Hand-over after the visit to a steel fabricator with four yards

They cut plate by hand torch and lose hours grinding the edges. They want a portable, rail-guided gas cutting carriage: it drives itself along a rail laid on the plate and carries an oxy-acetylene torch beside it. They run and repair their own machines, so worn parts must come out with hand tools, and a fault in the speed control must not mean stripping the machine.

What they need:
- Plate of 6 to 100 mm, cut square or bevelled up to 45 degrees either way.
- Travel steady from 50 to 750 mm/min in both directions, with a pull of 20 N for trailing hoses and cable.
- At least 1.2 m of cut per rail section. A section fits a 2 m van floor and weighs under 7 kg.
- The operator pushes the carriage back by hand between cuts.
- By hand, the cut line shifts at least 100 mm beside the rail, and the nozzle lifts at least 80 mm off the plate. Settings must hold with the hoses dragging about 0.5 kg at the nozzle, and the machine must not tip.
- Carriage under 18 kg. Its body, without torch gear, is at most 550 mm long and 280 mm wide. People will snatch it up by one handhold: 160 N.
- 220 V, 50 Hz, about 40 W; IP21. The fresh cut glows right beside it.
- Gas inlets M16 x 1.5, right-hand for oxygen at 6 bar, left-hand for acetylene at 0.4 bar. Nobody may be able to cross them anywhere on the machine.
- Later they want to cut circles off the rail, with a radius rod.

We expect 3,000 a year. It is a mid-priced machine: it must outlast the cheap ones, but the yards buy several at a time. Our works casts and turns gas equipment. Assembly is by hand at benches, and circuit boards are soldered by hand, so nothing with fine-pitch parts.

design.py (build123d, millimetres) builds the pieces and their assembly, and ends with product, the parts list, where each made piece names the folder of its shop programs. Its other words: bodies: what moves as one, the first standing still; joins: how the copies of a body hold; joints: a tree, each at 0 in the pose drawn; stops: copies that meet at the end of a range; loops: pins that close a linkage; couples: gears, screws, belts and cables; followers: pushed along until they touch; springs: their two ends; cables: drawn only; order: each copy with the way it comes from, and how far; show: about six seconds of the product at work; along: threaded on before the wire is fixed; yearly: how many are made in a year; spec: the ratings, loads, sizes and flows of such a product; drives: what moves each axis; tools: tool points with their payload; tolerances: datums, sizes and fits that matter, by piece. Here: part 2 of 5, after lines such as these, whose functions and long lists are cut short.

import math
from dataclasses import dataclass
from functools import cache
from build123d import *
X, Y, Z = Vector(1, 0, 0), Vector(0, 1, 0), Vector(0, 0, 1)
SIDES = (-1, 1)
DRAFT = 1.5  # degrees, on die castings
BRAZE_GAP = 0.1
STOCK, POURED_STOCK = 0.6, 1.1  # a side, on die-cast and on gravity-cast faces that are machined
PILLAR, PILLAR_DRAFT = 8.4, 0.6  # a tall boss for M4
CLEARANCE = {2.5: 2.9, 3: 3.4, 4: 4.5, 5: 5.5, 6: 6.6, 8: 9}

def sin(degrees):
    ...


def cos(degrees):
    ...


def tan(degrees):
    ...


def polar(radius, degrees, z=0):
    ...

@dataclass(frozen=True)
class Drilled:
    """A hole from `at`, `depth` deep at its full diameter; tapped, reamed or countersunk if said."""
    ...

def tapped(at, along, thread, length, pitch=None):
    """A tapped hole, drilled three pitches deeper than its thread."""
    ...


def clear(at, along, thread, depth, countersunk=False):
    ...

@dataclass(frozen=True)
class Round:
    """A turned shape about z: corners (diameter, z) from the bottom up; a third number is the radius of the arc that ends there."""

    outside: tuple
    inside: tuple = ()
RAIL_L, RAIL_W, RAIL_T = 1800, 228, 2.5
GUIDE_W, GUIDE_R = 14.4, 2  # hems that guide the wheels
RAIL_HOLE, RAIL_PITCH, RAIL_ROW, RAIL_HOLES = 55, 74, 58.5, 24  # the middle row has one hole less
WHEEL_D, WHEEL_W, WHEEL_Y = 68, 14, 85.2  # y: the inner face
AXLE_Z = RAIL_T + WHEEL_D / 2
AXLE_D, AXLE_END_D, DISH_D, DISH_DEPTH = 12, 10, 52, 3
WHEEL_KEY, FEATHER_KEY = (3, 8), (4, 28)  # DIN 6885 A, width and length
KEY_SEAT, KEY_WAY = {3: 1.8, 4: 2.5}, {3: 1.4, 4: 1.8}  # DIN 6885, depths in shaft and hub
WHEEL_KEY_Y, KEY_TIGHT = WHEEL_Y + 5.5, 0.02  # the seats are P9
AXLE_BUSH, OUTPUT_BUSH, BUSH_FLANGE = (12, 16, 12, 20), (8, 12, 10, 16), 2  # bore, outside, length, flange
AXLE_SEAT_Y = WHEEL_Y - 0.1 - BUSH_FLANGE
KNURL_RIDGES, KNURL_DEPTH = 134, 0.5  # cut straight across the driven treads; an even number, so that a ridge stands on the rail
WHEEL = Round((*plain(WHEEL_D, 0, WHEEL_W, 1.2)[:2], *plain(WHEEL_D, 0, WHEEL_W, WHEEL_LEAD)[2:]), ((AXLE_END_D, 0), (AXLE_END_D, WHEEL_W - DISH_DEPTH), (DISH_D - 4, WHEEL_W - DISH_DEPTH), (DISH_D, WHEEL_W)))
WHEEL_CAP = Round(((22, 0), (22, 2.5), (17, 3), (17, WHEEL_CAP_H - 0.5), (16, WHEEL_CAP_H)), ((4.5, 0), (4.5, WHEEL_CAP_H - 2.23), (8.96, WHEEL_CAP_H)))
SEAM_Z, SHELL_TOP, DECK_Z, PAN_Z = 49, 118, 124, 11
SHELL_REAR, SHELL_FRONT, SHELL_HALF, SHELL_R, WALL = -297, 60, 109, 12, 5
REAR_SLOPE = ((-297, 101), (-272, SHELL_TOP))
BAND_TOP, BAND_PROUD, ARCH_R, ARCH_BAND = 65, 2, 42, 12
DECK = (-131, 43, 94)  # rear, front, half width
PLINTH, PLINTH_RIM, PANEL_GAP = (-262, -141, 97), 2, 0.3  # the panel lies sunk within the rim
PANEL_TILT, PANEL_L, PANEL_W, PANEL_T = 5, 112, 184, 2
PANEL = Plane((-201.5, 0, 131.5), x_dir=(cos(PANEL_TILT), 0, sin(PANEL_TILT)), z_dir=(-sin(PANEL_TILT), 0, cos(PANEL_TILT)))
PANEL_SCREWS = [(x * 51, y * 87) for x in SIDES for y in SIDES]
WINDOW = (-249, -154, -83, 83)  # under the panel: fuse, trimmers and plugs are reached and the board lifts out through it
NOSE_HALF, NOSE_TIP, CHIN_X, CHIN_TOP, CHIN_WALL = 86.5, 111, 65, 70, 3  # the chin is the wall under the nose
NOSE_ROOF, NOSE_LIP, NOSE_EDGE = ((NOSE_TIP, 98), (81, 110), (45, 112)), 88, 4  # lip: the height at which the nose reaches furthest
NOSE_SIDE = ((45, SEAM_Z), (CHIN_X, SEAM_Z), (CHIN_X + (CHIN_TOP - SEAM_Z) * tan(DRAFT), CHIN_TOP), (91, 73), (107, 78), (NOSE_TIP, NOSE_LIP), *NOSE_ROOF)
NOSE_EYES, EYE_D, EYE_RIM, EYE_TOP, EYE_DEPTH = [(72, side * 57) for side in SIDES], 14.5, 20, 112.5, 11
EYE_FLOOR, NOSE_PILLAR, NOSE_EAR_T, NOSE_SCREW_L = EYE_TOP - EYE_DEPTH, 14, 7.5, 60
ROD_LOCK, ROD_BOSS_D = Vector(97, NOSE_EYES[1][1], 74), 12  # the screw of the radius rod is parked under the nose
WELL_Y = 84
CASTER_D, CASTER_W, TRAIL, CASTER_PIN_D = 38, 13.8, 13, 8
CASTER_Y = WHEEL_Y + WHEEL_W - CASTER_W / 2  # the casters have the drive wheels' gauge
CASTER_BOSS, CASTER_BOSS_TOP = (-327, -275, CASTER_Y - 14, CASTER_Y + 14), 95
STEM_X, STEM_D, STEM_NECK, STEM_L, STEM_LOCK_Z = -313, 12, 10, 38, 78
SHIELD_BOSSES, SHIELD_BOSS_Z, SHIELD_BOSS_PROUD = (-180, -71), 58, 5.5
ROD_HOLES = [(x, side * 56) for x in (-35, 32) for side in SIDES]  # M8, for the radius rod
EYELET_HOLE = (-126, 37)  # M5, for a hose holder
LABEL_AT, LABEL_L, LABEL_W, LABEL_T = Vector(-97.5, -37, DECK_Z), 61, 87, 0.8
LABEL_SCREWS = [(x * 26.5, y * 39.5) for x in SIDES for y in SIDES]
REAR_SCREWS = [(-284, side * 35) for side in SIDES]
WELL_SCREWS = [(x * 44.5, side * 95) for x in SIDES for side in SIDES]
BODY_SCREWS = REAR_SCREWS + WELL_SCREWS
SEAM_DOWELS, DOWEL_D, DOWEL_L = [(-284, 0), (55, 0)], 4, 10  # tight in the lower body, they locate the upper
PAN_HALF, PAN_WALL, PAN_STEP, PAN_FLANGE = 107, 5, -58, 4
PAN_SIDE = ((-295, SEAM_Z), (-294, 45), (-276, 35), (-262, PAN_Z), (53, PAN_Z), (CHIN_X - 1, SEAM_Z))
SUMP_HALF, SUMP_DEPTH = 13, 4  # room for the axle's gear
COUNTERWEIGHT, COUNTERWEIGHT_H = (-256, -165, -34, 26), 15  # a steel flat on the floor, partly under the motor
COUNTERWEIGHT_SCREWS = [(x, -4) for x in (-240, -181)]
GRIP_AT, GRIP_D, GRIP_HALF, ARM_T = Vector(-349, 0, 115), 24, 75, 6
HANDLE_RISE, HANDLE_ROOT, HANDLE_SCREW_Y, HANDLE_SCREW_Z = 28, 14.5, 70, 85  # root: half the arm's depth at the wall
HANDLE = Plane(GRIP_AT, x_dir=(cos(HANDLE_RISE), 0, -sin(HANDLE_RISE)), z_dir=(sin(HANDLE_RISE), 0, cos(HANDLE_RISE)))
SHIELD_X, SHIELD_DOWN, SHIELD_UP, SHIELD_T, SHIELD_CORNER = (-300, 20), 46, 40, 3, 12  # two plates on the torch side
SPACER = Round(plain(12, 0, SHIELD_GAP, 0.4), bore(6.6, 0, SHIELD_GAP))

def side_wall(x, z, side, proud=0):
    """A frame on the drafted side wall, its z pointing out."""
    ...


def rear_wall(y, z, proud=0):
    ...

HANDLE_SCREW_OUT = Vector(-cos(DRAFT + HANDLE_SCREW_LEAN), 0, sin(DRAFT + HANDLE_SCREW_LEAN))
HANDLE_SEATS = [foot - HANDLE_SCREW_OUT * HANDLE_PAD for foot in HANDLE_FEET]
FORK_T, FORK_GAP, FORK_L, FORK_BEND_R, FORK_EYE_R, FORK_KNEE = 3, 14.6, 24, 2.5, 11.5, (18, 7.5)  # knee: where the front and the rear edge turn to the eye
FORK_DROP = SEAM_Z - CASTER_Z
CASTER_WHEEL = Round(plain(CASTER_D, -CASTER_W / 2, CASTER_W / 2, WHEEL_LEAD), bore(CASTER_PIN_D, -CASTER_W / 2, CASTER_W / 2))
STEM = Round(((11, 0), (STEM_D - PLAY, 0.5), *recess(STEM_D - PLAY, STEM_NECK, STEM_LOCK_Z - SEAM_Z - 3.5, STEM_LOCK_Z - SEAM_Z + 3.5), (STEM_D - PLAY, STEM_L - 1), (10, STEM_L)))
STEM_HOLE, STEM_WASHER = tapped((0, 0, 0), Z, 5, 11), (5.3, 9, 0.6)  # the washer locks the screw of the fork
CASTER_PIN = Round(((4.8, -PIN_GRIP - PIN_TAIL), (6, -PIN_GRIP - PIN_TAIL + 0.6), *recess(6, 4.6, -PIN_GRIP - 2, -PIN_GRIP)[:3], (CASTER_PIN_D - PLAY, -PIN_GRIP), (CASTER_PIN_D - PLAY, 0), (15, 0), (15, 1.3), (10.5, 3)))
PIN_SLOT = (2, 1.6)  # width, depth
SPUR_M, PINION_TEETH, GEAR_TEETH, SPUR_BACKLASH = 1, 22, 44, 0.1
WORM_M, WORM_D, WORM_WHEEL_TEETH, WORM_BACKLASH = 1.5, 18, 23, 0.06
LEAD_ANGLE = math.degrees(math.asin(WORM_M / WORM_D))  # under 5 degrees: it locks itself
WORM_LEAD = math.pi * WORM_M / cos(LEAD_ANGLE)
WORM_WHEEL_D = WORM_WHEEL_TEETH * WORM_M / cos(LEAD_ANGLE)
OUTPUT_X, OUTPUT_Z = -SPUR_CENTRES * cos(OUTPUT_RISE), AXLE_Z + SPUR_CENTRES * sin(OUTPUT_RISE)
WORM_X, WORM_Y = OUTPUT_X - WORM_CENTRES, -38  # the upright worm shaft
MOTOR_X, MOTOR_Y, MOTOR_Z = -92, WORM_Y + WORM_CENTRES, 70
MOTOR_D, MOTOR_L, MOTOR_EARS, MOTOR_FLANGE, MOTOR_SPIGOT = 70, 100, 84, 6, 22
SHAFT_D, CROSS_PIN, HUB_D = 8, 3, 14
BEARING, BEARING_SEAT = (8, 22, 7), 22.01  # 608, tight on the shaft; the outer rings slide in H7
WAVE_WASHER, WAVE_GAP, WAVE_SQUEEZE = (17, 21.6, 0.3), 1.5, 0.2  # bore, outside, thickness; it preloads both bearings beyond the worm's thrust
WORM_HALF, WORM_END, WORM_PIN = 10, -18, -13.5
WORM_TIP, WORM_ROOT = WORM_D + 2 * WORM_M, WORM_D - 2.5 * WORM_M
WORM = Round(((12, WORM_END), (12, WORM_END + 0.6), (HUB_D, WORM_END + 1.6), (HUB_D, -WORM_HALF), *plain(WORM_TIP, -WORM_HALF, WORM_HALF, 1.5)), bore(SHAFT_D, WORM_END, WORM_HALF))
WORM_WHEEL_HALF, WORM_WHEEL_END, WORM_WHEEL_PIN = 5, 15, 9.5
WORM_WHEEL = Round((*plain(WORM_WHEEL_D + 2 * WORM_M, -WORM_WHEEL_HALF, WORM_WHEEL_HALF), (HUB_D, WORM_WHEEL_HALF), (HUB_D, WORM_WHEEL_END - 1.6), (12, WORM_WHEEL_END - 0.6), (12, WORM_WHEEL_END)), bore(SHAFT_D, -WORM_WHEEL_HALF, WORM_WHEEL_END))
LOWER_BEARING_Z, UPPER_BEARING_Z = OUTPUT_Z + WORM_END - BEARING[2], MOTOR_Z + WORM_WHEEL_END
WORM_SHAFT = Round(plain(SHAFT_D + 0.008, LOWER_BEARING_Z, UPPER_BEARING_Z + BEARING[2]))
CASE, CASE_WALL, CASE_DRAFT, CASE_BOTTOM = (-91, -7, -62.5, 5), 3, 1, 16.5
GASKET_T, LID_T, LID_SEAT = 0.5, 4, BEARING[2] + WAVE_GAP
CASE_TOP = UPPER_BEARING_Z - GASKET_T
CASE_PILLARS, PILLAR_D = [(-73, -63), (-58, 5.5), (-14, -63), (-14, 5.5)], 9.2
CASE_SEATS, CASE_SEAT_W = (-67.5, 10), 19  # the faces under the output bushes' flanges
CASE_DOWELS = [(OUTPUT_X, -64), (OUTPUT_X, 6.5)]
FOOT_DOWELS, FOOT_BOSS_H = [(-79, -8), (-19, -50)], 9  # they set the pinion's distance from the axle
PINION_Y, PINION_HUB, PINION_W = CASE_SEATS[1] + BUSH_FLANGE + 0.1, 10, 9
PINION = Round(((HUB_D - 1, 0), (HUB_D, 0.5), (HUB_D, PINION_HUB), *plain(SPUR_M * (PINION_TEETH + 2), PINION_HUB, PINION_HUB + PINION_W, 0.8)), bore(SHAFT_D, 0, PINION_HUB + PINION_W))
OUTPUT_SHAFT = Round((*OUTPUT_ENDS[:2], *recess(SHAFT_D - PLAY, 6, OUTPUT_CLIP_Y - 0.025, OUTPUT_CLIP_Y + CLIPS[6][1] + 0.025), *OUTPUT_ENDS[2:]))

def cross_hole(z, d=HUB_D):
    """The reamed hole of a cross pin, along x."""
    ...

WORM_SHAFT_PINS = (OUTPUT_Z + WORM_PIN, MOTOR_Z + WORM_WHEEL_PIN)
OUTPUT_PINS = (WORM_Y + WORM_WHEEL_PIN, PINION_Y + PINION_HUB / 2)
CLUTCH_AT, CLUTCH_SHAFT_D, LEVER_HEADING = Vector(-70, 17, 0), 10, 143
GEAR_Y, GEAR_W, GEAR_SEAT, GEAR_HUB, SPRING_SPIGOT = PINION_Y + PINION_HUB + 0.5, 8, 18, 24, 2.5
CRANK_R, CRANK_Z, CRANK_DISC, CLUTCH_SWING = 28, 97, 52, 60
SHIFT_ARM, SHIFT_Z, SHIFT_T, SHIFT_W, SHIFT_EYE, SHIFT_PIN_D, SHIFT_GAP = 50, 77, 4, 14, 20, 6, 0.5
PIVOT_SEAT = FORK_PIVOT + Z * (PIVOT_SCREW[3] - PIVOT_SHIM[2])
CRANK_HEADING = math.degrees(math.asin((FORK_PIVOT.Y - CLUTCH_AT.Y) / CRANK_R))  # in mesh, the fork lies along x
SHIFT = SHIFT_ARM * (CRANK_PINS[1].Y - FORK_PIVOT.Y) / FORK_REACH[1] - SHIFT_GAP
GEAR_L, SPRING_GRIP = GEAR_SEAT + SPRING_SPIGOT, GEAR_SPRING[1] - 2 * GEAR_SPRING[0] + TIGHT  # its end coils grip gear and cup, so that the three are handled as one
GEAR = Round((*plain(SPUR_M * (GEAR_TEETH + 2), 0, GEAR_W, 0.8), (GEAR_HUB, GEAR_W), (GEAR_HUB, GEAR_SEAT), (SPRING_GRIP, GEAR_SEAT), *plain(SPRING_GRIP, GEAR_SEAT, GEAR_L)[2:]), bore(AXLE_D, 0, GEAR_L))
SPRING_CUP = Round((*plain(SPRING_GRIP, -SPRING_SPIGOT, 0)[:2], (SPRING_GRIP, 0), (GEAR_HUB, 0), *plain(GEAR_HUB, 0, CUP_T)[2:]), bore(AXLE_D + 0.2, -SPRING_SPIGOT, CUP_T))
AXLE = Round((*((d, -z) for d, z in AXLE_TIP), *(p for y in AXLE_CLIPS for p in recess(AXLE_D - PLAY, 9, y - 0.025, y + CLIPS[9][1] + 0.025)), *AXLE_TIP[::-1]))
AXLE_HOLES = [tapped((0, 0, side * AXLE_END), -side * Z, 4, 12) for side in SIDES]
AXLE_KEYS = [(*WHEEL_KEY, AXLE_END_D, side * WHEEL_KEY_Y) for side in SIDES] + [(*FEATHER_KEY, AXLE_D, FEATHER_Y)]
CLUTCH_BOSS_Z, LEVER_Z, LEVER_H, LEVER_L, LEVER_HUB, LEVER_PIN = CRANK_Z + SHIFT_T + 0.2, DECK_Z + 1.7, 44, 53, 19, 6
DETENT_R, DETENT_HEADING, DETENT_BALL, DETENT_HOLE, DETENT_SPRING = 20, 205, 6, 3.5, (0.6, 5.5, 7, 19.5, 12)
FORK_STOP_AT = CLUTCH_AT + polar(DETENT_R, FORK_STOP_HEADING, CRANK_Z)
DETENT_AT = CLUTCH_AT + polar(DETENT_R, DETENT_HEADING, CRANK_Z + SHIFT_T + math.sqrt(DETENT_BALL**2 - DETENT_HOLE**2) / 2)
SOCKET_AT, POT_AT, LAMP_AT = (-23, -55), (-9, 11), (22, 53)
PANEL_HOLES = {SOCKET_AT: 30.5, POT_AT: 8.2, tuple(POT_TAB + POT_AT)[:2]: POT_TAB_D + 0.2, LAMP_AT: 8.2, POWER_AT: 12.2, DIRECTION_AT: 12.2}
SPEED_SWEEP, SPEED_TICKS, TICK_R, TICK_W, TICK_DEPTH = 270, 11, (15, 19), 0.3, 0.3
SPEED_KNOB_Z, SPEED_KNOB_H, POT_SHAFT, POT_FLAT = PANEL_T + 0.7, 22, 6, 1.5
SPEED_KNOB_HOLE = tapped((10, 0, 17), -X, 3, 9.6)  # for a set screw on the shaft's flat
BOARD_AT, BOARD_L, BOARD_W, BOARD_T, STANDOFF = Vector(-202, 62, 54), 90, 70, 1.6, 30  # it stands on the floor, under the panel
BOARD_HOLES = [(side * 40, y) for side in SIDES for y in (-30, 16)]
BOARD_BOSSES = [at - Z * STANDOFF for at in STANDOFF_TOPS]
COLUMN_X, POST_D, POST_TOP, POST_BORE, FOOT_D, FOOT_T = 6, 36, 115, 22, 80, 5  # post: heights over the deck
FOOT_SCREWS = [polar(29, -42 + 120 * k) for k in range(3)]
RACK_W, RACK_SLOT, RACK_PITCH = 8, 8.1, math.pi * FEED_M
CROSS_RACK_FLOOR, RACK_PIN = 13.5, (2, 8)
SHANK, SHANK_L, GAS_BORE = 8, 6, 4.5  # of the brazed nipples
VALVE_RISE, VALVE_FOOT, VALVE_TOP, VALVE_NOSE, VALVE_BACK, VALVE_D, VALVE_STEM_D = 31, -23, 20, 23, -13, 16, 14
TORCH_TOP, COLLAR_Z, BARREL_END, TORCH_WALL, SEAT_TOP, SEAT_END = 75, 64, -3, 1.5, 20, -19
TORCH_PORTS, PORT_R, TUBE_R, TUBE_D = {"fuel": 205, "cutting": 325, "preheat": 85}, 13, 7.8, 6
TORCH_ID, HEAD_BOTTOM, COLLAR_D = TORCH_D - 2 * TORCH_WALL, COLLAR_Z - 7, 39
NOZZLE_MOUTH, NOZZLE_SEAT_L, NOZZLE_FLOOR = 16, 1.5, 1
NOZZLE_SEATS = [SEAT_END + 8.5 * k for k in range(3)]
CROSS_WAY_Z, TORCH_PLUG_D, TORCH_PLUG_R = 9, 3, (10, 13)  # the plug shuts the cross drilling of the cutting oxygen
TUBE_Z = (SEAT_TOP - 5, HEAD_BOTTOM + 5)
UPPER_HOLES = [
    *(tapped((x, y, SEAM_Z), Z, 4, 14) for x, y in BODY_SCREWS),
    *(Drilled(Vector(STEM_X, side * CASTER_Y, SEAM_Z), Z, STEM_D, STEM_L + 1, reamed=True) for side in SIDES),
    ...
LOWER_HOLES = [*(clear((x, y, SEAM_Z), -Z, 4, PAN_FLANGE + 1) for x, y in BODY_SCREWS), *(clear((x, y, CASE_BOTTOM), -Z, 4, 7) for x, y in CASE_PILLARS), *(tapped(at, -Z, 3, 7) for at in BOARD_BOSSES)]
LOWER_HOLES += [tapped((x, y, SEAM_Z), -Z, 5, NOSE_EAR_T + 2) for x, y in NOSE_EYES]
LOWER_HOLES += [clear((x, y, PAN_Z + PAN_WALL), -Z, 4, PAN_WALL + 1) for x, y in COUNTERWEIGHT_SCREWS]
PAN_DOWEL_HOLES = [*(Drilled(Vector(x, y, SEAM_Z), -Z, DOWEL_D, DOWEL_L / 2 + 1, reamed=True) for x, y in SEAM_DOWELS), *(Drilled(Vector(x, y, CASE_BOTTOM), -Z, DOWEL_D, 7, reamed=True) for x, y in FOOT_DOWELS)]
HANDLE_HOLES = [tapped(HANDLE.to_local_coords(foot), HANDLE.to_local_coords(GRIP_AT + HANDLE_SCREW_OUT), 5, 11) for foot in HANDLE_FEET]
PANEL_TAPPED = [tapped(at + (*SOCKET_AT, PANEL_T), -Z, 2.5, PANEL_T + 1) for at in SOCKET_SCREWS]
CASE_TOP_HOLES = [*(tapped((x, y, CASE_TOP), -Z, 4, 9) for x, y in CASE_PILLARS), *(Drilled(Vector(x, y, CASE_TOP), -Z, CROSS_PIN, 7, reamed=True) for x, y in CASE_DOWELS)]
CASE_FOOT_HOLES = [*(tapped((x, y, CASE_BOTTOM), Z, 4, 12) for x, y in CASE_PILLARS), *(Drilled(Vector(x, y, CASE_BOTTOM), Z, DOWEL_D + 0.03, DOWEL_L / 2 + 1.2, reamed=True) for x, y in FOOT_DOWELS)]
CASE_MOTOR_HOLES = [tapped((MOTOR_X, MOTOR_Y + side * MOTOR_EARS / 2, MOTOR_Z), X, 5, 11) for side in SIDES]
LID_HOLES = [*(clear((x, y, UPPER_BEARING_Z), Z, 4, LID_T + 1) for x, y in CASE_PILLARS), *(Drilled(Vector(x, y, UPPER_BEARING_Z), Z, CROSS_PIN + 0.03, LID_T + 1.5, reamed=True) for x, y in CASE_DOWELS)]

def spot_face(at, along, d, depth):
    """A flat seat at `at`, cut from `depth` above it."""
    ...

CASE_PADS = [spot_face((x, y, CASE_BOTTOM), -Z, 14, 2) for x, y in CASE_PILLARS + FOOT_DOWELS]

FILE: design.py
VALVE_INLET_HOLES = [Drilled(Vector(0, 0, VALVE_FOOT), Z, SHANK, SHANK_L + 0.5), Drilled(Vector(-1.2, 0, VALVE_FOOT), Vector(-sin(11), 0, cos(11)), 3, 24)]
HEAD_PORTS = [Drilled(polar(PORT_R, a, TORCH_TOP), -Z, SHANK, SHANK_L + 3, flat=True) for a in TORCH_PORTS.values()]
HEAD_SOCKETS = [Drilled(polar(TUBE_R, a, HEAD_BOTTOM), Z, d, top - HEAD_BOTTOM, flat=True) for a in TORCH_PORTS.values() for d, top in ((TUBE_D + BRAZE_GAP, TUBE_Z[1]), (GAS_BORE, TORCH_TOP - SHANK_L - 1))]
# Each gas way starts in the middle of a flat socket, and leaves about 1 mm of brass to the nozzle's cones
WAY_STARTS = {gas: polar(TUBE_R, a, TUBE_Z[0]) for gas, a in TORCH_PORTS.items()}
PREHEAT_WAY = polar(5.6, TORCH_PORTS["preheat"], NOZZLE_SEATS[2] - 2) - WAY_STARTS["preheat"]
SEAT_SOCKETS = [
    *(Drilled(polar(TUBE_R, a, SEAT_TOP), -Z, TUBE_D + BRAZE_GAP, SEAT_TOP - TUBE_Z[0], flat=True) for a in TORCH_PORTS.values()),
    *(Drilled(WAY_STARTS[gas], -Z, d, TUBE_Z[0] - z) for gas, d, z in (("fuel", 3, NOZZLE_FLOOR + 2), ("cutting", 3, CROSS_WAY_Z))),
]
SEAT_HOLES = [
    Drilled(polar(TUBE_R, TORCH_PORTS["fuel"], NOZZLE_FLOOR + 2), -Z, 2.2, NOZZLE_FLOOR - NOZZLE_SEATS[1] + 3),
    Drilled(WAY_STARTS["preheat"], PREHEAT_WAY.normalized(), 2, PREHEAT_WAY.length),
    Drilled(polar(TORCH_ID / 2, TORCH_PORTS["cutting"], CROSS_WAY_Z), polar(-1, TORCH_PORTS["cutting"]), TORCH_PLUG_D + BRAZE_GAP, TORCH_ID / 2),
]
CUTTING_WAY = Drilled(Vector(0, 0, SEAT_END), Z, 3.5, CROSS_WAY_Z + 1.5 - SEAT_END)


def rack_holes(rack, floor, along):
    """The screws and pins of a rack whose teeth look along +z: in the rack, and in its bar."""
    places, pins, thread = [along * place for place in rack["screws"]], [along * gap * RACK_PITCH + Z * floor for gap in rack["pins"]], rack["thread"]
    in_rack = [*(clear(p + Z * (floor + rack["height"]), -Z, thread, rack["height"] + 1, True) for p in places), *(Drilled(p, Z, RACK_PIN[0], rack["height"] + 1, reamed=True) for p in pins)]
    return in_rack, [*(tapped(p + Z * floor, -Z, thread, 6.5) for p in places), *(Drilled(p, -Z, RACK_PIN[0], 4, reamed=True) for p in pins)]


# ================================================================ features that the pieces share


def frame(at, along, across=None):
    return Plane(Vector(at), x_dir=across, z_dir=along)


def polygon(plane, corners, radius=0):
    with BuildSketch(plane) as sketch:
        with BuildLine():
            Polyline(*corners, close=True)
        make_face()
        if radius:
            fillet(sketch.vertices(), radius)
    return sketch.sketch


def oblong(plane, x0, x1, y0, y1, radius=0):
    return polygon(plane, ((x0, y0), (x1, y0), (x1, y1), (x0, y1)), radius)


def disc(plane, d):
    with BuildSketch(plane) as sketch:
        Circle(d / 2)
    return sketch.sketch


def level(z):
    return Plane.XY.offset(z)


def side_view(y=0):
    """A plane at y whose sketches have the piece's x and z."""
    return Plane.XZ.offset(-y)


def tapered(sketch, along, length, draft=DRAFT, edge=0):
    """A sketch drawn out with draft (it narrows; a negative draft widens it), its far edge rounded."""
    with BuildPart() as solid:
        face = sketch.face()
        extrude(face if face.normal_at().dot(along) > 0 else -face, amount=length, taper=draft)
        if edge:
            fillet(solid.faces().sort_by(Axis((0, 0, 0), along))[-1].edges(), edge)
    return solid.part


def boss(at, along, d, length, draft=DRAFT, edge=0):
    """A round boss or core, d across at `at`."""
    with BuildPart() as solid:
        with Locations(frame(at, along)):
            if draft:
                Cone(d / 2, d / 2 - length * tan(draft), length, align=(Align.CENTER, Align.CENTER, Align.MIN))
            else:
                Cylinder(d / 2, length, align=(Align.CENTER, Align.CENTER, Align.MIN))
        if edge:
            fillet(solid.faces().sort_by(Axis((0, 0, 0), along))[-1].edges(), edge)
    return solid.part


def pin(at, along, d, length):
    return boss(at, along, d, length, 0)


def finned(at, along, d, length, *fins, draft=1):
    """The core of a bore, with fins (way, reach, thickness) for its slit or its rack's slot."""
    with BuildPart() as core:
        add(boss(at, along, d, length, draft))
        for way, reach, thickness in fins:
            add(tapered(oblong(frame(at, along, way), 0, reach, -thickness / 2, thickness / 2, 1), along, length, 0.6))
    return core.part


def screw_cores(at, half, d=4.4):
    """Two pins along y that meet in a lug, for a hole that is drilled out and tapped."""
    return [boss(Vector(at) + Y * way * half, -way * Y, d, half, 2) for way in SIDES]


def two_way(sketch, back, forth, edge=1.5, draft=DRAFT):
    """A side view drawn out both ways from the parting of its die."""
    return [tapered(sketch, way * Y, length, draft, edge) for way, length in ((-1, back), (1, forth))]


def lathed(shape, plane=Plane.XY):
    """A turned shape about the plane's z."""
    inside = shape.inside or ((0, shape.outside[0][1]), (0, shape.outside[-1][1]))
    corners = [*shape.outside, *inside[::-1], shape.outside[0]]
    with BuildPart() as solid:
        with BuildSketch(Plane.XZ):
            with BuildLine():
                for (d0, z0, *_), (d1, z1, *radius) in zip(corners, corners[1:]):
                    if radius:
                        RadiusArc((d0 / 2, z0), (d1 / 2, z1), -radius[0])
                    elif math.hypot(d1 - d0, z1 - z0) > 1e-6:
                        Line((d0 / 2, z0), (d1 / 2, z1))
            make_face()
        revolve(axis=Axis.Z)
    return solid.part.moved(plane.location)


def drill(holes, where=Location()):
    """Takes the holes out of the piece that is being built."""
    cuts = []
    for hole in holes:
        mouth, lead = hole.tap or hole.d, 0 if hole.flat else 1.5
        corners = [(hole.countersink, 0), (mouth, (hole.countersink - mouth) / 2)] if hole.countersink else [(mouth, -lead)]
        if hole.tap:
            corners += [(hole.tap, hole.tap_depth), (hole.d, hole.tap_depth)]
        corners += [(hole.d, hole.depth), (0, hole.depth + (0 if hole.flat else hole.d / 2 / tan(59)))]
        cuts.append(lathed(Round(tuple(corners)), frame(hole.at, hole.along)).moved(where))
    if cuts:
        add(cuts, mode=Mode.SUBTRACT)


def block(x0, x1, y0, y1, z0, z1):
    with BuildPart() as solid:
        extrude(oblong(level(z0), x0, x1, y0, y1), amount=z1 - z0, dir=Z)
    return solid.part


def hexagon(across, z0, z1):
    with BuildPart() as solid:
        with BuildSketch(level(z0)):
            RegularPolygon(across / 2, 6, major_radius=False)
        extrude(amount=z1 - z0)
    return solid.part


def turned(shape, holes=(), across=0):
    """A piece off the lathe, from round or hexagon bar, with its drilled holes."""
    with BuildPart() as piece:
        add(lathed(shape))
        if across:
            add(hexagon(across, shape.outside[0][1], shape.outside[-1][1]), mode=Mode.INTERSECT)
        drill(holes)
    return piece.part


def involute(plane, module, teeth, backlash, shift=0, helix=0):
    """The section of a 20 degree gear, with a gap on x; its tips stand a little over the blank."""
    pressure = math.atan(tan(20) / cos(helix))
    pitch = module * teeth / cos(helix) / 2
    base, root, tip = pitch * math.cos(pressure), pitch + module * (shift - 1.25), pitch + module * (shift + 1.05)
    half_gap = (module * (math.pi / 2 - 2 * shift * tan(20)) + backlash) / cos(helix) / 2 / pitch - math.tan(pressure) + pressure

    def flank(radius, tooth, side):
        roll = math.acos(min(base / radius, 1))
        return polar(radius, 360 * tooth / teeth + side * math.degrees(half_gap + math.tan(roll) - roll))

    start = max(base, root)
    with BuildLine() as tooth:
        for side in SIDES:
            ThreePointArc(flank(start, 0, side), flank((2 * start + tip) / 3, 0, side), flank(tip, 0, side))
            if root < base:
                Line(flank(root, 0, side), flank(base, 0, side))
        Line(flank(root, 0, -1), flank(root, 0, 1))
        Line(flank(tip, 0, 1), flank(tip, 1, -1))
    with BuildSketch(plane) as sketch:
        add(Face(Wire([edge.rotate(Axis.Z, 360 * k / teeth) for k in range(teeth) for edge in tooth.edges()])))
    return sketch.sketch


def hob(z0, z1, module, teeth, backlash, shift=0):
    """Cuts spur teeth into the blank that is being built."""
    with BuildPart() as gaps:
        extrude(disc(level(z0), module * (teeth + 5)), amount=z1 - z0)
        extrude(involute(level(z0), module, teeth, backlash, shift), amount=z1 - z0, dir=Z, mode=Mode.SUBTRACT)
    add(gaps.part, mode=Mode.SUBTRACT)


def keyway(width, d, z0, z1):
    add(block(0, d / 2 + KEY_WAY[width], -width / 2, width / 2, z0, z1), mode=Mode.SUBTRACT)


def key_shape(plane, width, length, height):
    with BuildPart() as solid:
        with BuildSketch(plane):
            SlotOverall(length, width)
        extrude(amount=height)
    return solid.part


def bent_strip(plane, thickness, path):
    """The section of bent sheet: its left face starts at the origin along x and runs through straights and (radius, angle) bends to the left."""
    with BuildSketch(plane) as sketch:
        with BuildLine():
            at, heading, ends = Vector(), 0, []
            for step in path:
                if isinstance(step, tuple):
                    radius, angle = step
                    centre = at + polar(radius, heading + 90)
                    for r in (radius, radius + thickness):
                        CenterArc(centre, r, heading - 90, angle)
                    heading += angle
                    at = centre + polar(radius, heading - 90)
                else:
                    for offset in (0, thickness):
                        Line(at + polar(offset, heading - 90), at + polar(offset, heading - 90) + polar(step, heading))
                    at += polar(step, heading)
            Line((0, 0), (0, -thickness))
            Line(at, at + polar(thickness, heading - 90))
        make_face()
    return sketch.sketch


# ================================================================ rail and body


def rail_holes():
    rows = ((-RAIL_ROW, RAIL_HOLES), (0, RAIL_HOLES - 1), (RAIL_ROW, RAIL_HOLES))
    return [((k - (count - 1) / 2) * RAIL_PITCH, y) for y, count in rows for k in range(count)]


GUIDE_LEG, RAIL_FLOOR = GUIDE_W - GUIDE_R - RAIL_T, RAIL_W - 2 * (GUIDE_R + RAIL_T)


def make_rail():
    with BuildPart() as rail:
        start = Plane((-RAIL_L / 2, GUIDE_W - RAIL_W / 2, RAIL_T + 2 * GUIDE_R), x_dir=-Y, z_dir=X)
        extrude(bent_strip(start, RAIL_T, (GUIDE_LEG, (GUIDE_R, 180), RAIL_FLOOR, (GUIDE_R, 180), GUIDE_LEG)), amount=RAIL_L, dir=X)
        with BuildSketch():
            with Locations(*rail_holes()):
                Circle(RAIL_HOLE / 2)
        extrude(amount=RAIL_T, mode=Mode.SUBTRACT)
    return rail.part


def shell_form(inset):
    """The upper body's plain shell; with a wall's inset, the room in it."""
    (x0, z0), (x1, z1) = REAR_SLOPE
    slope = Vector(z0 - z1, 0, x1 - x0).normalized()
    with BuildPart() as shell:
        plan = oblong(level(SEAM_Z), SHELL_REAR + inset, SHELL_FRONT - inset, inset - SHELL_HALF, SHELL_HALF - inset)
        add(tapered(plan, Z, SHELL_TOP - inset - SEAM_Z))
        split(bisect_by=frame(Vector(x0, 0, z0) - slope * inset, slope), keep=Keep.BOTTOM)
        fillet([e for e in shell.edges() if e.center().Z > SEAM_Z + 1], SHELL_R - inset)
    return shell.part


def plinth_form(inset):
    rear, front, half = PLINTH
    with BuildPart() as plinth:
        add(tapered(oblong(level(SHELL_TOP - 6), rear + inset, front - inset, inset - half, half - inset, 3 if inset else 7), Z, 28, 4))
        split(bisect_by=PANEL.offset(-inset or PLINTH_RIM), keep=Keep.BOTTOM)
    return plinth.part


def deck_form(inset):
    rear, front, half = DECK
    foot = SHELL_TOP - 1 - inset
    return tapered(oblong(level(foot), rear + inset, front - inset, inset - half, half - inset, 3 if inset else 6), Z, DECK_Z - inset - foot, 12, 1.5 * (not inset))


def nose_plan(height):
    return tapered(oblong(level(SEAM_Z), 35, NOSE_TIP + (NOSE_LIP - SEAM_Z) * tan(DRAFT) - 0.2, -NOSE_HALF, NOSE_HALF, 7), Z, height)


@cache
def nose_form():
    with BuildPart() as nose:
        add(nose_plan(70))
        with BuildSketch(side_view()) as side:
            with BuildLine():
                Polyline(*NOSE_SIDE, close=True)
            make_face()
            fillet([v for v in side.vertices() if (v.X, v.Y) == NOSE_ROOF[1]], 30)
        extrude(amount=NOSE_HALF + 5, both=True, mode=Mode.INTERSECT)
        fillet([e for e in nose.edges() if e.center().Z > NOSE_LIP + 5 and e.center().X > 50 and abs((e @ 0 - e @ 1).normalized().Z) < 0.6 and not (e.length > NOSE_HALF and e.center().X < 100)], NOSE_EDGE)
    return nose.part


def nose_pillar(x, y, along, length, draft, edge=0):
    """From the seam, round toward the front and tied to the chin."""
    half = NOSE_PILLAR / 2
    with BuildSketch(level(SEAM_Z)) as plan:
        with BuildLine():
            Polyline((x, y + half), (SHELL_FRONT - WALL, y + half), (SHELL_FRONT - WALL, y - half), (x, y - half))
            ThreePointArc((x, y - half), (x + half, y), (x, y + half))
        make_face()
    return tapered(plan.sketch, along, length, draft, edge)


def nose_pillars():
    return [nose_pillar(x, y, Z, EYE_FLOOR - SEAM_Z, -1) for x, y in NOSE_EYES]


def rod_boss():
    return boss(ROD_LOCK, Z, ROD_BOSS_D, 26, -1)


def under_nose(x0, x1, half):
    """A hollow that rises from the seam to the nose's roof."""
    with BuildPart() as hollow:
        add(tapered(oblong(level(SEAM_Z), x0, x1, -half, half, 3), Z, 70))
        extrude(polygon(side_view(), [NOSE_SIDE[0], (NOSE_TIP, SEAM_Z), *((x, z - WALL) for x, z in NOSE_ROOF)]), amount=NOSE_HALF, both=True, mode=Mode.INTERSECT)
    return hollow.part


def eye_cups():
    return [boss((x, y, EYE_FLOOR - WALL), Z, EYE_RIM, 20, -1) for x, y in NOSE_EYES]


def screw_pillars():
    return [boss((x, y, SEAM_Z), Z, PILLAR, DECK_Z - SEAM_Z, -PILLAR_DRAFT) for x, y in BODY_SCREWS + SEAM_DOWELS]


def caster_cores(side):
    """The stem's hole, and a pocket that keeps the walls round it even."""
    y = side * CASTER_Y
    return [boss((STEM_X, y, SEAM_Z), Z, STEM_D - 1, STEM_L + 1, 1), tapered(oblong(level(SEAM_Z), STEM_X + 8.2, SHELL_REAR, y - 11, y + 11, 2), Z, STEM_L + 4.5, 0.75)]


def handle_pad(at):
    """A wedge inside the rear wall, square to a screw of the handle."""
    with BuildPart() as pad:
        add(tapered(oblong(level(at.Z - 12), SHELL_REAR, at.X + 1, at.Y - 6, at.Y + 6), Z, 50, -1))
        split(bisect_by=frame(at, HANDLE_SCREW_OUT))
    return pad.part


@cache
def upper_room():
    """The hollow of the upper body, with the walls and bosses that hang into it."""
    roof = DECK_Z - SEAM_Z + 20
    with BuildPart() as corners:  # the wall is thinner beside the front pillars
        add([tapered(oblong(level(SEAM_Z), ARCH_R + 2, SHELL_FRONT + 5, *sorted((side * 75, side * 125))), Z, roof) for side in SIDES])
        add(shell_form(CHIN_WALL), mode=Mode.INTERSECT)
    with BuildPart() as room:
        add([shell_form(WALL), corners.part, plinth_form(WALL), deck_form(WALL), under_nose(46, CHIN_X - CHIN_WALL, WELL_Y - 3.5)])
        for side in SIDES:
            y0, y1 = sorted((side * (WELL_Y - 2.5), side * 125))
            add(tapered(oblong(level(SEAM_Z), -ARCH_R - 3, ARCH_R + 3, y0, y1, 5), Z, roof, -0.75), mode=Mode.SUBTRACT)
        short = [((x, y, DECK_Z - 17), 14) for x, y in ROD_HOLES] + [((*EYELET_HOLE, DECK_Z - 13), 9)]
        short += [(at + (COLUMN_X, 0, DECK_Z - 20), 12) for at in FOOT_SCREWS]
        short += [(PANEL.from_local_coords((*at, -9.3)), 13) for at in PANEL_SCREWS] + [(CLUTCH_AT + Z * CLUTCH_BOSS_Z, 17)]
        tall = [((at.X, at.Y, CLUTCH_BOSS_Z + 0.5), 9) for at in (DETENT_AT, FORK_STOP_AT)] + [(PIVOT_SEAT, 15)]
        add([*(boss(at, Z, d, roof, -1) for at, d in short), *(boss(at, Z, d, roof, -PILLAR_DRAFT) for at, d in tall), *screw_pillars()], mode=Mode.SUBTRACT)
        add([handle_pad(at) for at in HANDLE_SEATS], mode=Mode.SUBTRACT)
        half = SHELL_HALF - WALL + 1.5  # the wall is thinner behind the shield's bosses
        add([tapered(oblong(level(SEAM_Z), x - 11, x + 11, -half, half, 3), Z, SHIELD_BOSS_Z + 10 - SEAM_Z) for x in SHIELD_BOSSES])
        for x, y in REAR_SCREWS + SEAM_DOWELS:
            x0, x1 = (SHELL_REAR, x) if x < 0 else (x, CHIN_X)
            add(tapered(oblong(level(SEAM_Z), x0, x1, y - 1.25, y + 1.25), Z, roof, -0.75), mode=Mode.SUBTRACT)
    return room.part


@cache
def upper_cores():
    """The other hollows that open downward: wheel wells and arches, the grip under the nose, cored holes."""
    cores = []
    for side in SIDES:
        with BuildPart() as well:
            y0, y1 = sorted((side * WELL_Y, side * 125))
            add(tapered(oblong(level(SEAM_Z), -ARCH_R, ARCH_R, y0, y1, 2.5), Z, 75, 1))
            add(shell_form(WALL).fuse(deck_form(WALL)), mode=Mode.INTERSECT)
            add(pin((0, side * 100, AXLE_Z + 1), side * Y, 2 * ARCH_R - 1, 13))
            split(bisect_by=level(SEAM_Z))
            add(screw_pillars(), mode=Mode.SUBTRACT)
        cores += [well.part, *caster_cores(side)]
    with BuildPart() as grip:
        add(under_nose(CHIN_X, NOSE_TIP - WALL, NOSE_HALF - WALL))
        rib = tapered(oblong(level(ROD_LOCK.Z + 6), ROD_LOCK.X, NOSE_TIP + 5, ROD_LOCK.Y - 3, ROD_LOCK.Y + 3), Z, 30, -1)
        add([*eye_cups(), *nose_pillars(), rod_boss(), rib], mode=Mode.SUBTRACT)
    cores += [boss((x, y, SEAM_Z), Z, 8.4, EYE_FLOOR - WALL - SEAM_Z, 1.2) for x, y in NOSE_EYES]
    return [*cores, grip.part, boss(ROD_LOCK, Z, 4.6, 25, 1), boss(CLUTCH_AT + Z * CLUTCH_BOSS_Z, Z, CLUTCH_SHAFT_D - 1, 20, 1), boss(PIVOT_SEAT, Z, 6.2, 32, 0.75)]


@cache
def cast_upper_body():
    with BuildPart() as band:
        plan = oblong(level(SEAM_Z), SHELL_REAR + 1, SHELL_FRONT + BAND_PROUD, -SHELL_HALF - BAND_PROUD, SHELL_HALF + BAND_PROUD, SHELL_R + BAND_PROUD)
        add(tapered(plan, Z, 50))
        with BuildSketch(side_view()):
            with Locations((0, SEAM_Z)):
                Rectangle(700, 2 * (BAND_TOP - SEAM_Z))
            with Locations((0, AXLE_Z + 1)):
                Circle(ARCH_R + ARCH_BAND)
        extrude(amount=SHELL_HALF + 10, both=True, mode=Mode.INTERSECT)
    with BuildPart() as body:
        add([shell_form(0), band.part, plinth_form(0), deck_form(0), nose_form(), *nose_pillars(), rod_boss()])
        add(boss(CLUTCH_AT + Z * (DECK_Z - 1), Z, 19, 2.5, 15))
        for x, y in NOSE_EYES:
            add(boss((x, y, EYE_TOP - 6), Z, EYE_RIM + 1, 6, 5, 1))
        for side in SIDES:
            y0, y1 = sorted(side * y for y in CASTER_BOSS[2:])
            add(tapered(oblong(level(SEAM_Z), *CASTER_BOSS[:2], y0, y1, 13), Z, CASTER_BOSS_TOP - SEAM_Z, edge=3))
            for x in SHIELD_BOSSES:
                with BuildSketch(side_wall(x, SHIELD_BOSS_Z, side, -1)):
                    Circle(9.5)
                    with BuildLine():
                        Polyline((-9.5, 0), (-9.9, -12), (9.9, -12), (9.5, 0), close=True)
                    make_face()
                extrude(amount=SHIELD_BOSS_PROUD + 1)
        split(bisect_by=level(SEAM_Z))
        add([upper_room(), *upper_cores()], mode=Mode.SUBTRACT)
        for x, y in NOSE_EYES:
            add(boss((x, y, EYE_TOP + 0.5), -Z, EYE_D, EYE_DEPTH + 0.5, 3), mode=Mode.SUBTRACT)
        add([*(boss((x, y, DECK_Z), -Z, 6.2, 11.5, 2) for x, y in ROD_HOLES), *(boss(at + (COLUMN_X, 0, DECK_Z), -Z, 4.5, 14.5, 1.5) for at in FOOT_SCREWS)], mode=Mode.SUBTRACT)
        add(tapered(oblong(level(145), *WINDOW, 6), -Z, 25, 3), mode=Mode.SUBTRACT)
        x, y = PANEL_L / 2 + PANEL_GAP, PANEL_W / 2 + PANEL_GAP
        add(tapered(oblong(PANEL, -x, x, -y, y, 3 + PANEL_GAP), PANEL.z_dir, PLINTH_RIM + 1, -PANEL_TILT - 2 * DRAFT), mode=Mode.SUBTRACT)
    return body.part


def make_upper_body():
    with BuildPart() as body:
        add(cast_upper_body())
        drill(UPPER_HOLES)
    return body.part


def tub_form(inset):
    """The lower body's tub; with a wall's inset, the room in it."""
    depth, corner, edge = SEAM_Z - PAN_Z - inset, 4 if inset else 7, 2.5 if inset else 6
    with BuildPart() as tub:
        add(tapered(oblong(level(SEAM_Z), -300, PAN_STEP - inset, inset - PAN_HALF, PAN_HALF - inset, corner), -Z, depth, edge=edge))
        add(tapered(oblong(level(SEAM_Z), PAN_STEP - 20, CHIN_X + 10, inset - WELL_Y, WELL_Y - inset), -Z, depth, edge=edge))
        with BuildSketch(side_view()) as side:
            with BuildLine():
                Polyline((PAN_SIDE[0][0], SEAM_Z + 10), *PAN_SIDE, (PAN_SIDE[-1][0], SEAM_Z + 10), close=True)
            make_face()
            fillet([v for v in side.vertices() if v.Y < 40], 6)
            if inset:
                offset(amount=-inset, kind=Kind.INTERSECTION)
        extrude(amount=PAN_HALF + 5, both=True, mode=Mode.INTERSECT)
    return tub.part


def sump_form(wall):
    y0, y1 = GEAR_Y - 3 - wall, GEAR_Y + GEAR_W + SHIFT + 3 + wall
    return tapered(oblong(level(PAN_Z + PAN_WALL + 0.5 - wall), -SUMP_HALF - wall, SUMP_HALF + wall, y0, y1, 3 + wall), -Z, SUMP_DEPTH + 0.5, 10)


@cache
def lower_room():
    with BuildPart() as room:
        add(tub_form(PAN_WALL))
        add(sump_form(0))
        for x, y in REAR_SCREWS:
            add(boss((x, y, SEAM_Z), -Z, 16.5, 36, -DRAFT), mode=Mode.SUBTRACT)
        add([boss((x, y, SEAM_Z), -Z, 10, 36, -DRAFT) for x, y in SEAM_DOWELS], mode=Mode.SUBTRACT)
        add([boss((x, y, CASE_BOTTOM + STOCK), -Z, 12, 5, -5) for x, y in CASE_PILLARS + FOOT_DOWELS], mode=Mode.SUBTRACT)
        add([boss(at, -Z, 7.5, at.Z - PAN_Z, -2) for at in BOARD_BOSSES], mode=Mode.SUBTRACT)
        for side in SIDES:
            y0, y1 = sorted((side * (WELL_Y - 9.5), side * 95))
            add(tapered(oblong(level(SEAM_Z), -11.5, 11.5, y0, y1, 3), -Z, 40, -1), mode=Mode.SUBTRACT)
    return room.part

@cache
def cast_lower_body():
    with BuildPart() as pan:
        add([tub_form(0), sump_form(PAN_WALL)])
        for x, y in WELL_SCREWS:
            y0, y1 = sorted((math.copysign(WELL_Y - 5, y), math.copysign(PAN_HALF - 1, y)))
            x0, x1 = (PAN_STEP - 3, x + 7) if x < 0 else (x - 7, x + 11)
            add(tapered(oblong(level(SEAM_Z), x0, x1, y0, y1, 5), -Z, PAN_FLANGE, 3))
        add([nose_pillar(x, y, -Z, NOSE_EAR_T, 3, 4.5) for x, y in NOSE_EYES])
        add(lower_room(), mode=Mode.SUBTRACT)
        for x, y in REAR_SCREWS:
            add(boss((x, y, SEAM_Z - PAN_FLANGE), -Z, 10.5, 34, -DRAFT), mode=Mode.SUBTRACT)
    return pan.part


def make_lower_body():
    with BuildPart() as pan:
        add(cast_lower_body())
        drill(CASE_PADS)
        drill(LOWER_HOLES + PAN_DOWEL_HOLES)
        drill([spot_face((0, side * AXLE_SEAT_Y, AXLE_Z), -side * Y, AXLE_BUSH[3] + 1, 3) for side in SIDES])
        add(pin((0, -WELL_Y, AXLE_Z), Y, AXLE_BUSH[1], 2 * WELL_Y), mode=Mode.SUBTRACT)
    return pan.part


def make_counterweight():
    floor = PAN_Z + PAN_WALL
    with BuildPart() as weight:
        add(block(*COUNTERWEIGHT, floor, floor + COUNTERWEIGHT_H))
        drill([tapped((x, y, floor), Z, 4, COUNTERWEIGHT_H + 1) for x, y in COUNTERWEIGHT_SCREWS])
    return weight.part


HANDLE_FOOT = frame(HANDLE.to_local_coords(rear_wall(0, HANDLE_SCREW_Z).origin), HANDLE.to_local_coords(GRIP_AT + rear_wall(0, 0).z_dir))


@cache
def cast_handle():
    """About the middle of the grip; x runs down the arms to the rear wall."""
    with BuildPart() as handle:
        add(pin((0, 3 - GRIP_HALF, 0), Y, GRIP_D - 0.4, 2 * GRIP_HALF - 6))
        for side in SIDES:
            with BuildPart() as arm:
                y0, y1 = sorted((side * (GRIP_HALF - ARM_T), side * GRIP_HALF))
                add([tapered(oblong(Plane.XY, -20, 90, y0, y1), way * Z, 25) for way in SIDES])
                with BuildSketch(side_view()):
                    Circle(GRIP_D / 2)
                    with BuildLine():
                        Polyline((0, GRIP_D / 2 - 0.1), (0, -9), (80, -HANDLE_ROOT - 4), (80, GRIP_D / 2 + 1.5), close=True)
                    make_face()
                extrude(amount=GRIP_HALF + 1, both=True, mode=Mode.INTERSECT)
            add(arm.part)
            y0, y1 = sorted((side * (HANDLE_SCREW_Y - 4.8), side * (GRIP_HALF - 2)))
            add([tapered(oblong(Plane.XY, 40, 90, y0, y1, 3), way * Z, height, 2, 1.5) for way, height in ((1, 8), (-1, 10))])
        split(bisect_by=HANDLE_FOOT)
        add(tapered(oblong(level(-GRIP_D / 2), -7.5, 7.5, -GRIP_HALF + 7, GRIP_HALF - 7, 5), Z, GRIP_D - 5.5, 3, 4), mode=Mode.SUBTRACT)
    return handle.part


def make_handle():
    with BuildPart() as handle:
        add(cast_handle())
        drill(HANDLE_HOLES)
    return handle.part


def shield_blank():
    """About its screws' line; x runs toward the rear."""
    with BuildSketch() as blank:
        add(oblong(Plane.XY, -SHIELD_X[1], -SHIELD_X[0], -SHIELD_DOWN, SHIELD_UP, SHIELD_CORNER))
        with Locations(*((-x, 0) for x in SHIELD_BOSSES)):
            Circle(CLEARANCE[6] / 2, mode=Mode.SUBTRACT)
    return blank.sketch


def make_heat_shield():
    with BuildPart() as shield:
        extrude(shield_blank(), amount=SHIELD_T, dir=Z)
    return shield.part


def make_spacer():
    return turned(SPACER)


def speed_ticks():
    """The ends of the speed scale's ticks, on the panel."""
    angles = [180 + SPEED_SWEEP * (k / (SPEED_TICKS - 1) - 0.5) for k in range(SPEED_TICKS)]
    return [[Vector(POT_AT) + polar(r, a) for r in TICK_R] for a in angles]


def panel_blank():
    with BuildSketch() as blank:
        RectangleRounded(PANEL_L, PANEL_W, 3)
        for at, d in (*PANEL_HOLES.items(), *((at, CLEARANCE[3]) for at in PANEL_SCREWS)):
            with Locations(at):
                Circle(d / 2, mode=Mode.SUBTRACT)
    return blank.sketch


def make_panel():
    with BuildPart() as panel:
        extrude(panel_blank(), amount=PANEL_T)
        with BuildSketch(level(PANEL_T)):
            for a, b in speed_ticks():
                with Locations((a + b) / 2):
                    Rectangle((b - a).length, TICK_W, rotation=math.degrees(math.atan2((b - a).Y, (b - a).X)))
        extrude(amount=-TICK_DEPTH, mode=Mode.SUBTRACT)
        drill(PANEL_TAPPED)
    return panel.part


def make_data_plate():
    with BuildPart() as plate:
        with BuildSketch():
            RectangleRounded(LABEL_L, LABEL_W, 2)
            with Locations(*LABEL_SCREWS):
                Circle(CLEARANCE[2.5] / 2, mode=Mode.SUBTRACT)
        extrude(amount=LABEL_T)
    return plate.part


def flatted(plane, d, flat):
    with BuildSketch(plane) as sketch:
        Circle(d / 2)
        with Locations((flat + d / 2, 0)):
            Rectangle(d, d, mode=Mode.SUBTRACT)
    return sketch.sketch


@cache
def mould_speed_knob():
    with BuildPart() as knob:
        add([boss((0, 0, 0), Z, 26, 2.5, 20), boss((0, 0, 0), Z, 21, SPEED_KNOB_H, 2.5, 1.5)])
        for k in range(12):
            add(boss(polar(11.4, 30 * k, 3), Z, 3, SPEED_KNOB_H, -3), mode=Mode.SUBTRACT)
        add(boss((0, 0, 0), Z, 16.2, SPEED_KNOB_H - 2.2, 2.5), mode=Mode.SUBTRACT)
        add(boss((0, 0, 14), Z, 9.4, SPEED_KNOB_H - 15, -1))
        extrude(flatted(level(14), POT_SHAFT + 0.1, POT_FLAT + 0.05), amount=SPEED_KNOB_H - 16.2, mode=Mode.SUBTRACT)
        add(tapered(oblong(level(SPEED_KNOB_H), -7.5, -2, -0.6, 0.6), -Z, 0.4, 20), mode=Mode.SUBTRACT)  # the pointer
    return knob.part


def make_speed_knob():
    with BuildPart() as knob:
        add(mould_speed_knob())
        drill([SPEED_KNOB_HOLE])
    return knob.part


def make_board():
    with BuildPart() as board:
        with BuildSketch():
            Rectangle(BOARD_L, BOARD_W)
            with Locations(*BOARD_HOLES):
                Circle(1.6, mode=Mode.SUBTRACT)
        extrude(amount=BOARD_T)
    return board.part


# ================================================================ wheels and casters


def make_drive_wheel():
    ridges = [polar(WHEEL_D / 2 + rise, 360 * (k + turn) / KNURL_RIDGES) for k in range(KNURL_RIDGES) for turn, rise in ((-0.06, 0.2), (0.06, 0.2), (0.5, -KNURL_DEPTH))]
    with BuildPart() as wheel:
        add(lathed(WHEEL))
        extrude(polygon(level(-1), ridges), amount=WHEEL_W + 2, dir=Z, mode=Mode.INTERSECT)
        keyway(WHEEL_KEY[0], AXLE_END_D, 0, WHEEL_W)
    return wheel.part


def make_wheel_cap():
    return turned(WHEEL_CAP)


def make_axle():
    with BuildPart() as axle:
        add(turned(AXLE, AXLE_HOLES))
        for width, length, d, z in AXLE_KEYS:
            add(key_shape(frame((d / 2 - KEY_SEAT[width], 0, z), X, Z), width - KEY_TIGHT, length, width), mode=Mode.SUBTRACT)
    return axle.part


FORK_EYE = Vector(-TRAIL, -FORK_DROP)
FORK_KNEES = [Vector(way * FORK_L / 2, -drop) for way, drop in zip((1, -1), FORK_KNEE)]
FORK_TANGENTS = [math.degrees(math.atan2(reach.Y, reach.X) - way * math.acos(FORK_EYE_R / reach.length)) for way, reach in zip((1, -1), (knee - FORK_EYE for knee in FORK_KNEES))]


def fork_side():
    """The caster fork's leg, below the middle of the stem's foot."""
    front, rear = (FORK_EYE + polar(FORK_EYE_R, angle) for angle in FORK_TANGENTS)
    with BuildSketch(side_view()) as leg:
        with BuildLine():
            Polyline(rear, FORK_KNEES[1], (-FORK_L / 2, 0), (FORK_L / 2, 0), FORK_KNEES[0], front)
            ThreePointArc(front, FORK_EYE - Y * FORK_EYE_R, rear)
        make_face()
    return leg.sketch


FORK_HOLES = [clear((0, 0, 0), -Z, 5, FORK_T + 1), Drilled(Vector(-TRAIL, -FORK_GAP / 2 - FORK_T, -FORK_DROP), Y, CASTER_PIN_D, FORK_T + 3, reamed=True), Drilled(Vector(-TRAIL, -FORK_GAP / 2 - FORK_T, -FORK_DROP), Y, 6.1, FORK_GAP + 2 * FORK_T + 1)]


def make_caster_fork():
    with BuildPart() as fork:
        leg, bend = FORK_DROP + FORK_EYE_R, (FORK_BEND_R, 90)
        start = Plane((-30, FORK_GAP / 2, -FORK_T - FORK_BEND_R - leg), x_dir=Z, z_dir=X)
        extrude(bent_strip(start, FORK_T, (leg, bend, FORK_GAP - 2 * FORK_BEND_R, bend, leg)), amount=60, dir=X)
        extrude(fork_side(), amount=FORK_GAP, both=True, mode=Mode.INTERSECT)
        drill(FORK_HOLES)
    return fork.part


def make_caster_stem():
    return turned(STEM, [STEM_HOLE])


def make_caster_wheel():
    return turned(CASTER_WHEEL)


def make_caster_pin():
    with BuildPart() as caster_pin:
        add(lathed(CASTER_PIN))
        top = CASTER_PIN.outside[-1][1]
        add(block(-8, 8, -PIN_SLOT[0] / 2, PIN_SLOT[0] / 2, top - PIN_SLOT[1], top), mode=Mode.SUBTRACT)
    return caster_pin.part


# ================================================================ reducer and clutch


@cache
def case_room():
    x0, x1, y0, y1 = CASE
    with BuildPart() as room:
        add(tapered(oblong(level(CASE_TOP), x0 + CASE_WALL, x1 - CASE_WALL, y0 + CASE_WALL, y1 - CASE_WALL, 7), -Z, CASE_TOP - CASE_BOTTOM - CASE_WALL, CASE_DRAFT, 2))
        add(boss((WORM_X, WORM_Y, LOWER_BEARING_Z + BEARING[2]), -Z, BEARING[1] + 7, 10, -3), mode=Mode.SUBTRACT)
        add(boss((WORM_X, WORM_Y, LOWER_BEARING_Z + BEARING[2]), -Z, BEARING[1] - 2 * STOCK, BEARING[2] - STOCK, 2))
        add(boss((WORM_X, WORM_Y, LOWER_BEARING_Z + 1), -Z, 17, 2, 5))
        for x, y in CASE_PILLARS:
            add(boss((x, y, CASE_TOP), -Z, PILLAR, 70, -PILLAR_DRAFT), mode=Mode.SUBTRACT)
        add([boss((x, y, CASE_BOTTOM + FOOT_BOSS_H), -Z, 9, FOOT_BOSS_H, -3) for x, y in FOOT_DOWELS], mode=Mode.SUBTRACT)
        add(tapered(oblong(level(CASE_TOP), x0 - 5, MOTOR_X + 8, y0 - 5, MOTOR_Y - MOTOR_EARS / 2 + 5, 4), -Z, 70, -PILLAR_DRAFT), mode=Mode.SUBTRACT)
    return room.part


@cache
def cast_gearcase():
    depth = CASE_TOP - CASE_BOTTOM + STOCK
    with BuildPart() as case:
        add(tapered(oblong(level(CASE_TOP), *CASE, 8), -Z, depth, CASE_DRAFT))
        for x, y in CASE_PILLARS:
            add(boss((x, y, CASE_TOP), -Z, PILLAR_D, depth, PILLAR_DRAFT))
        seats = oblong(level(CASE_TOP), OUTPUT_X - CASE_SEAT_W / 2, OUTPUT_X + CASE_SEAT_W / 2, CASE_SEATS[0] - 1.3, CASE_SEATS[1] + 1.3, 2)
        add(tapered(seats, -Z, CASE_TOP - OUTPUT_Z + 9.5, CASE_DRAFT))
        near, far = (MOTOR_Y + side * (MOTOR_EARS / 2 + 7) for side in SIDES)
        flange = ((MOTOR_X - 1, near), (MOTOR_X + 4.2, near), (MOTOR_X + 4.2, far - 18), (MOTOR_X + 8.2, far - 13), (MOTOR_X + 8.2, far), (MOTOR_X - 1, far))
        add(tapered(polygon(level(CASE_TOP), flange, 2), -Z, CASE_TOP - MOTOR_Z + 16, CASE_DRAFT))
        add(case_room(), mode=Mode.SUBTRACT)
    return case.part


def make_gearcase():
    with BuildPart() as case:
        add(cast_gearcase())
        split(bisect_by=level(CASE_BOTTOM))
        add(block(MOTOR_X - 5, MOTOR_X, -80, 50, 40, CASE_TOP + 1), mode=Mode.SUBTRACT)
        add(pin((MOTOR_X, MOTOR_Y, MOTOR_Z), X, MOTOR_SPIGOT, 9), mode=Mode.SUBTRACT)
        add(pin((WORM_X, WORM_Y, LOWER_BEARING_Z), Z, BEARING_SEAT, BEARING[2] + 1), mode=Mode.SUBTRACT)
        add(pin((OUTPUT_X, CASE_SEATS[0] - 2, OUTPUT_Z), Y, OUTPUT_BUSH[1], 90), mode=Mode.SUBTRACT)
        drill([spot_face((OUTPUT_X, y, OUTPUT_Z), -side * Y, OUTPUT_BUSH[3] + 1, 3) for side, y in zip(SIDES, CASE_SEATS)])
        drill(CASE_TOP_HOLES + CASE_FOOT_HOLES + CASE_MOTOR_HOLES)
    return case.part


@cache
def cast_lid():
    with BuildPart() as lid:
        add(tapered(oblong(level(UPPER_BEARING_Z), *CASE, 8), Z, LID_T, 3))
        add([boss((x, y, UPPER_BEARING_Z), Z, d, LID_T, 3) for places, d in ((CASE_PILLARS, PILLAR_D), (CASE_DOWELS, PILLAR)) for x, y in places])
        add(boss((WORM_X, WORM_Y, UPPER_BEARING_Z), Z, BEARING[1] + 8, LID_SEAT + 4.2, 3, 2))
        add(boss((WORM_X, WORM_Y, UPPER_BEARING_Z), Z, BEARING[1] - 2 * STOCK, LID_SEAT - STOCK, 2), mode=Mode.SUBTRACT)
        add(boss((WORM_X, WORM_Y, UPPER_BEARING_Z), Z, WAVE_WASHER[0], LID_SEAT + 1.2, 3), mode=Mode.SUBTRACT)
    return lid.part


def make_gearcase_lid():
    with BuildPart() as lid:
        add(cast_lid())
        add(pin((WORM_X, WORM_Y, UPPER_BEARING_Z), Z, BEARING_SEAT, LID_SEAT), mode=Mode.SUBTRACT)
        drill(LID_HOLES)
    return lid.part


def make_gasket():
    x0, x1, y0, y1 = CASE
    with BuildPart() as gasket:
        with BuildSketch():
            add(oblong(Plane.XY, x0, x1, y0, y1, 8))
            add(oblong(Plane.XY, x0 + 4, x1 - 4, y0 + 4, y1 - 4, 10), mode=Mode.SUBTRACT)
            with Locations(*CASE_PILLARS, *CASE_DOWELS):
                Circle(PILLAR_D / 2)
            with Locations(*CASE_PILLARS):
                Circle(CLEARANCE[4] / 2, mode=Mode.SUBTRACT)
            with Locations(*CASE_DOWELS):
                Circle(CLEARANCE[3] / 2, mode=Mode.SUBTRACT)
        extrude(amount=GASKET_T)
    return gasket.part


def worm_gap(d):
    """The width of the worm's groove at a diameter."""
    return WORM_LEAD / 2 + WORM_BACKLASH + (d - WORM_D) * tan(20)


def make_worm():
    with BuildPart() as turn:
        with BuildLine() as path:
            Helix(WORM_LEAD, WORM_LEAD, WORM_D / 2)
        corners = [(d / 2, way * worm_gap(d) / 2) for d, way in ((WORM_ROOT, -1), (WORM_TIP + 0.4, -1), (WORM_TIP + 0.4, 1), (WORM_ROOT, 1))]
        sweep(polygon(Plane.XZ, corners), path.wire(), is_frenet=True)
    with BuildPart() as worm:
        add(lathed(WORM, Plane.XY.rotated((0, 0, 90))))
        for k in range(-3, 3):
            add(turn.part.moved(Pos(0, 0, k * WORM_LEAD)), mode=Mode.SUBTRACT)
        drill([cross_hole(WORM_PIN)])
    return worm.part


def make_worm_wheel():
    reach = WORM_WHEEL_HALF + 0.5
    twist = math.degrees(reach * tan(LEAD_ANGLE) / (WORM_WHEEL_D / 2))
    section = involute(Plane.XY.rotated((0, 0, -twist)).offset(-reach), WORM_M, WORM_WHEEL_TEETH, 0.05, helix=LEAD_ANGLE)
    with BuildPart() as wheel:
        add(Solid.extrude_linear_with_rotation(section.face(), (0, 0, -reach), Z * 2 * reach, 2 * twist))
        add(pin((0, 0, 0), Z, HUB_D + 2, WORM_WHEEL_END))
        add(lathed(WORM_WHEEL), mode=Mode.INTERSECT)
        drill([cross_hole(WORM_WHEEL_PIN)])
    return wheel.part


def make_worm_shaft():
    return turned(WORM_SHAFT, [cross_hole(z, SHAFT_D) for z in WORM_SHAFT_PINS])


def make_output_shaft():
    return turned(OUTPUT_SHAFT, [cross_hole(z, SHAFT_D) for z in OUTPUT_PINS])


def make_spur_pinion():
    with BuildPart() as pinion:
        add(turned(PINION, [cross_hole(PINION_HUB / 2)]))
        hob(PINION_HUB, PINION_HUB + PINION_W, SPUR_M, PINION_TEETH, SPUR_BACKLASH)
    return pinion.part


def make_sliding_gear():
    with BuildPart() as gear:
        add(lathed(GEAR))
        hob(0, GEAR_W, SPUR_M, GEAR_TEETH, SPUR_BACKLASH)
        keyway(FEATHER_KEY[0], AXLE_D, 0, GEAR_L)
    return gear.part


def make_spring_cup():
    return turned(SPRING_CUP)


def double_flat(plane, d, half):
    with BuildSketch(plane) as sketch:
        Circle(d / 2)
        Rectangle(d + 2, 2 * half, mode=Mode.INTERSECT)
    return sketch.sketch


CRANK_HOLES = [
    Drilled(Vector(CRANK_R, 0, SHIFT_T), -Z, 6.1, SHIFT_T + 1),
    *(Drilled(polar(DETENT_R, DETENT_HEADING - CRANK_HEADING - angle, SHIFT_T), -Z, DETENT_HOLE, SHIFT_T + 1) for angle in (0, CLUTCH_SWING)),
]
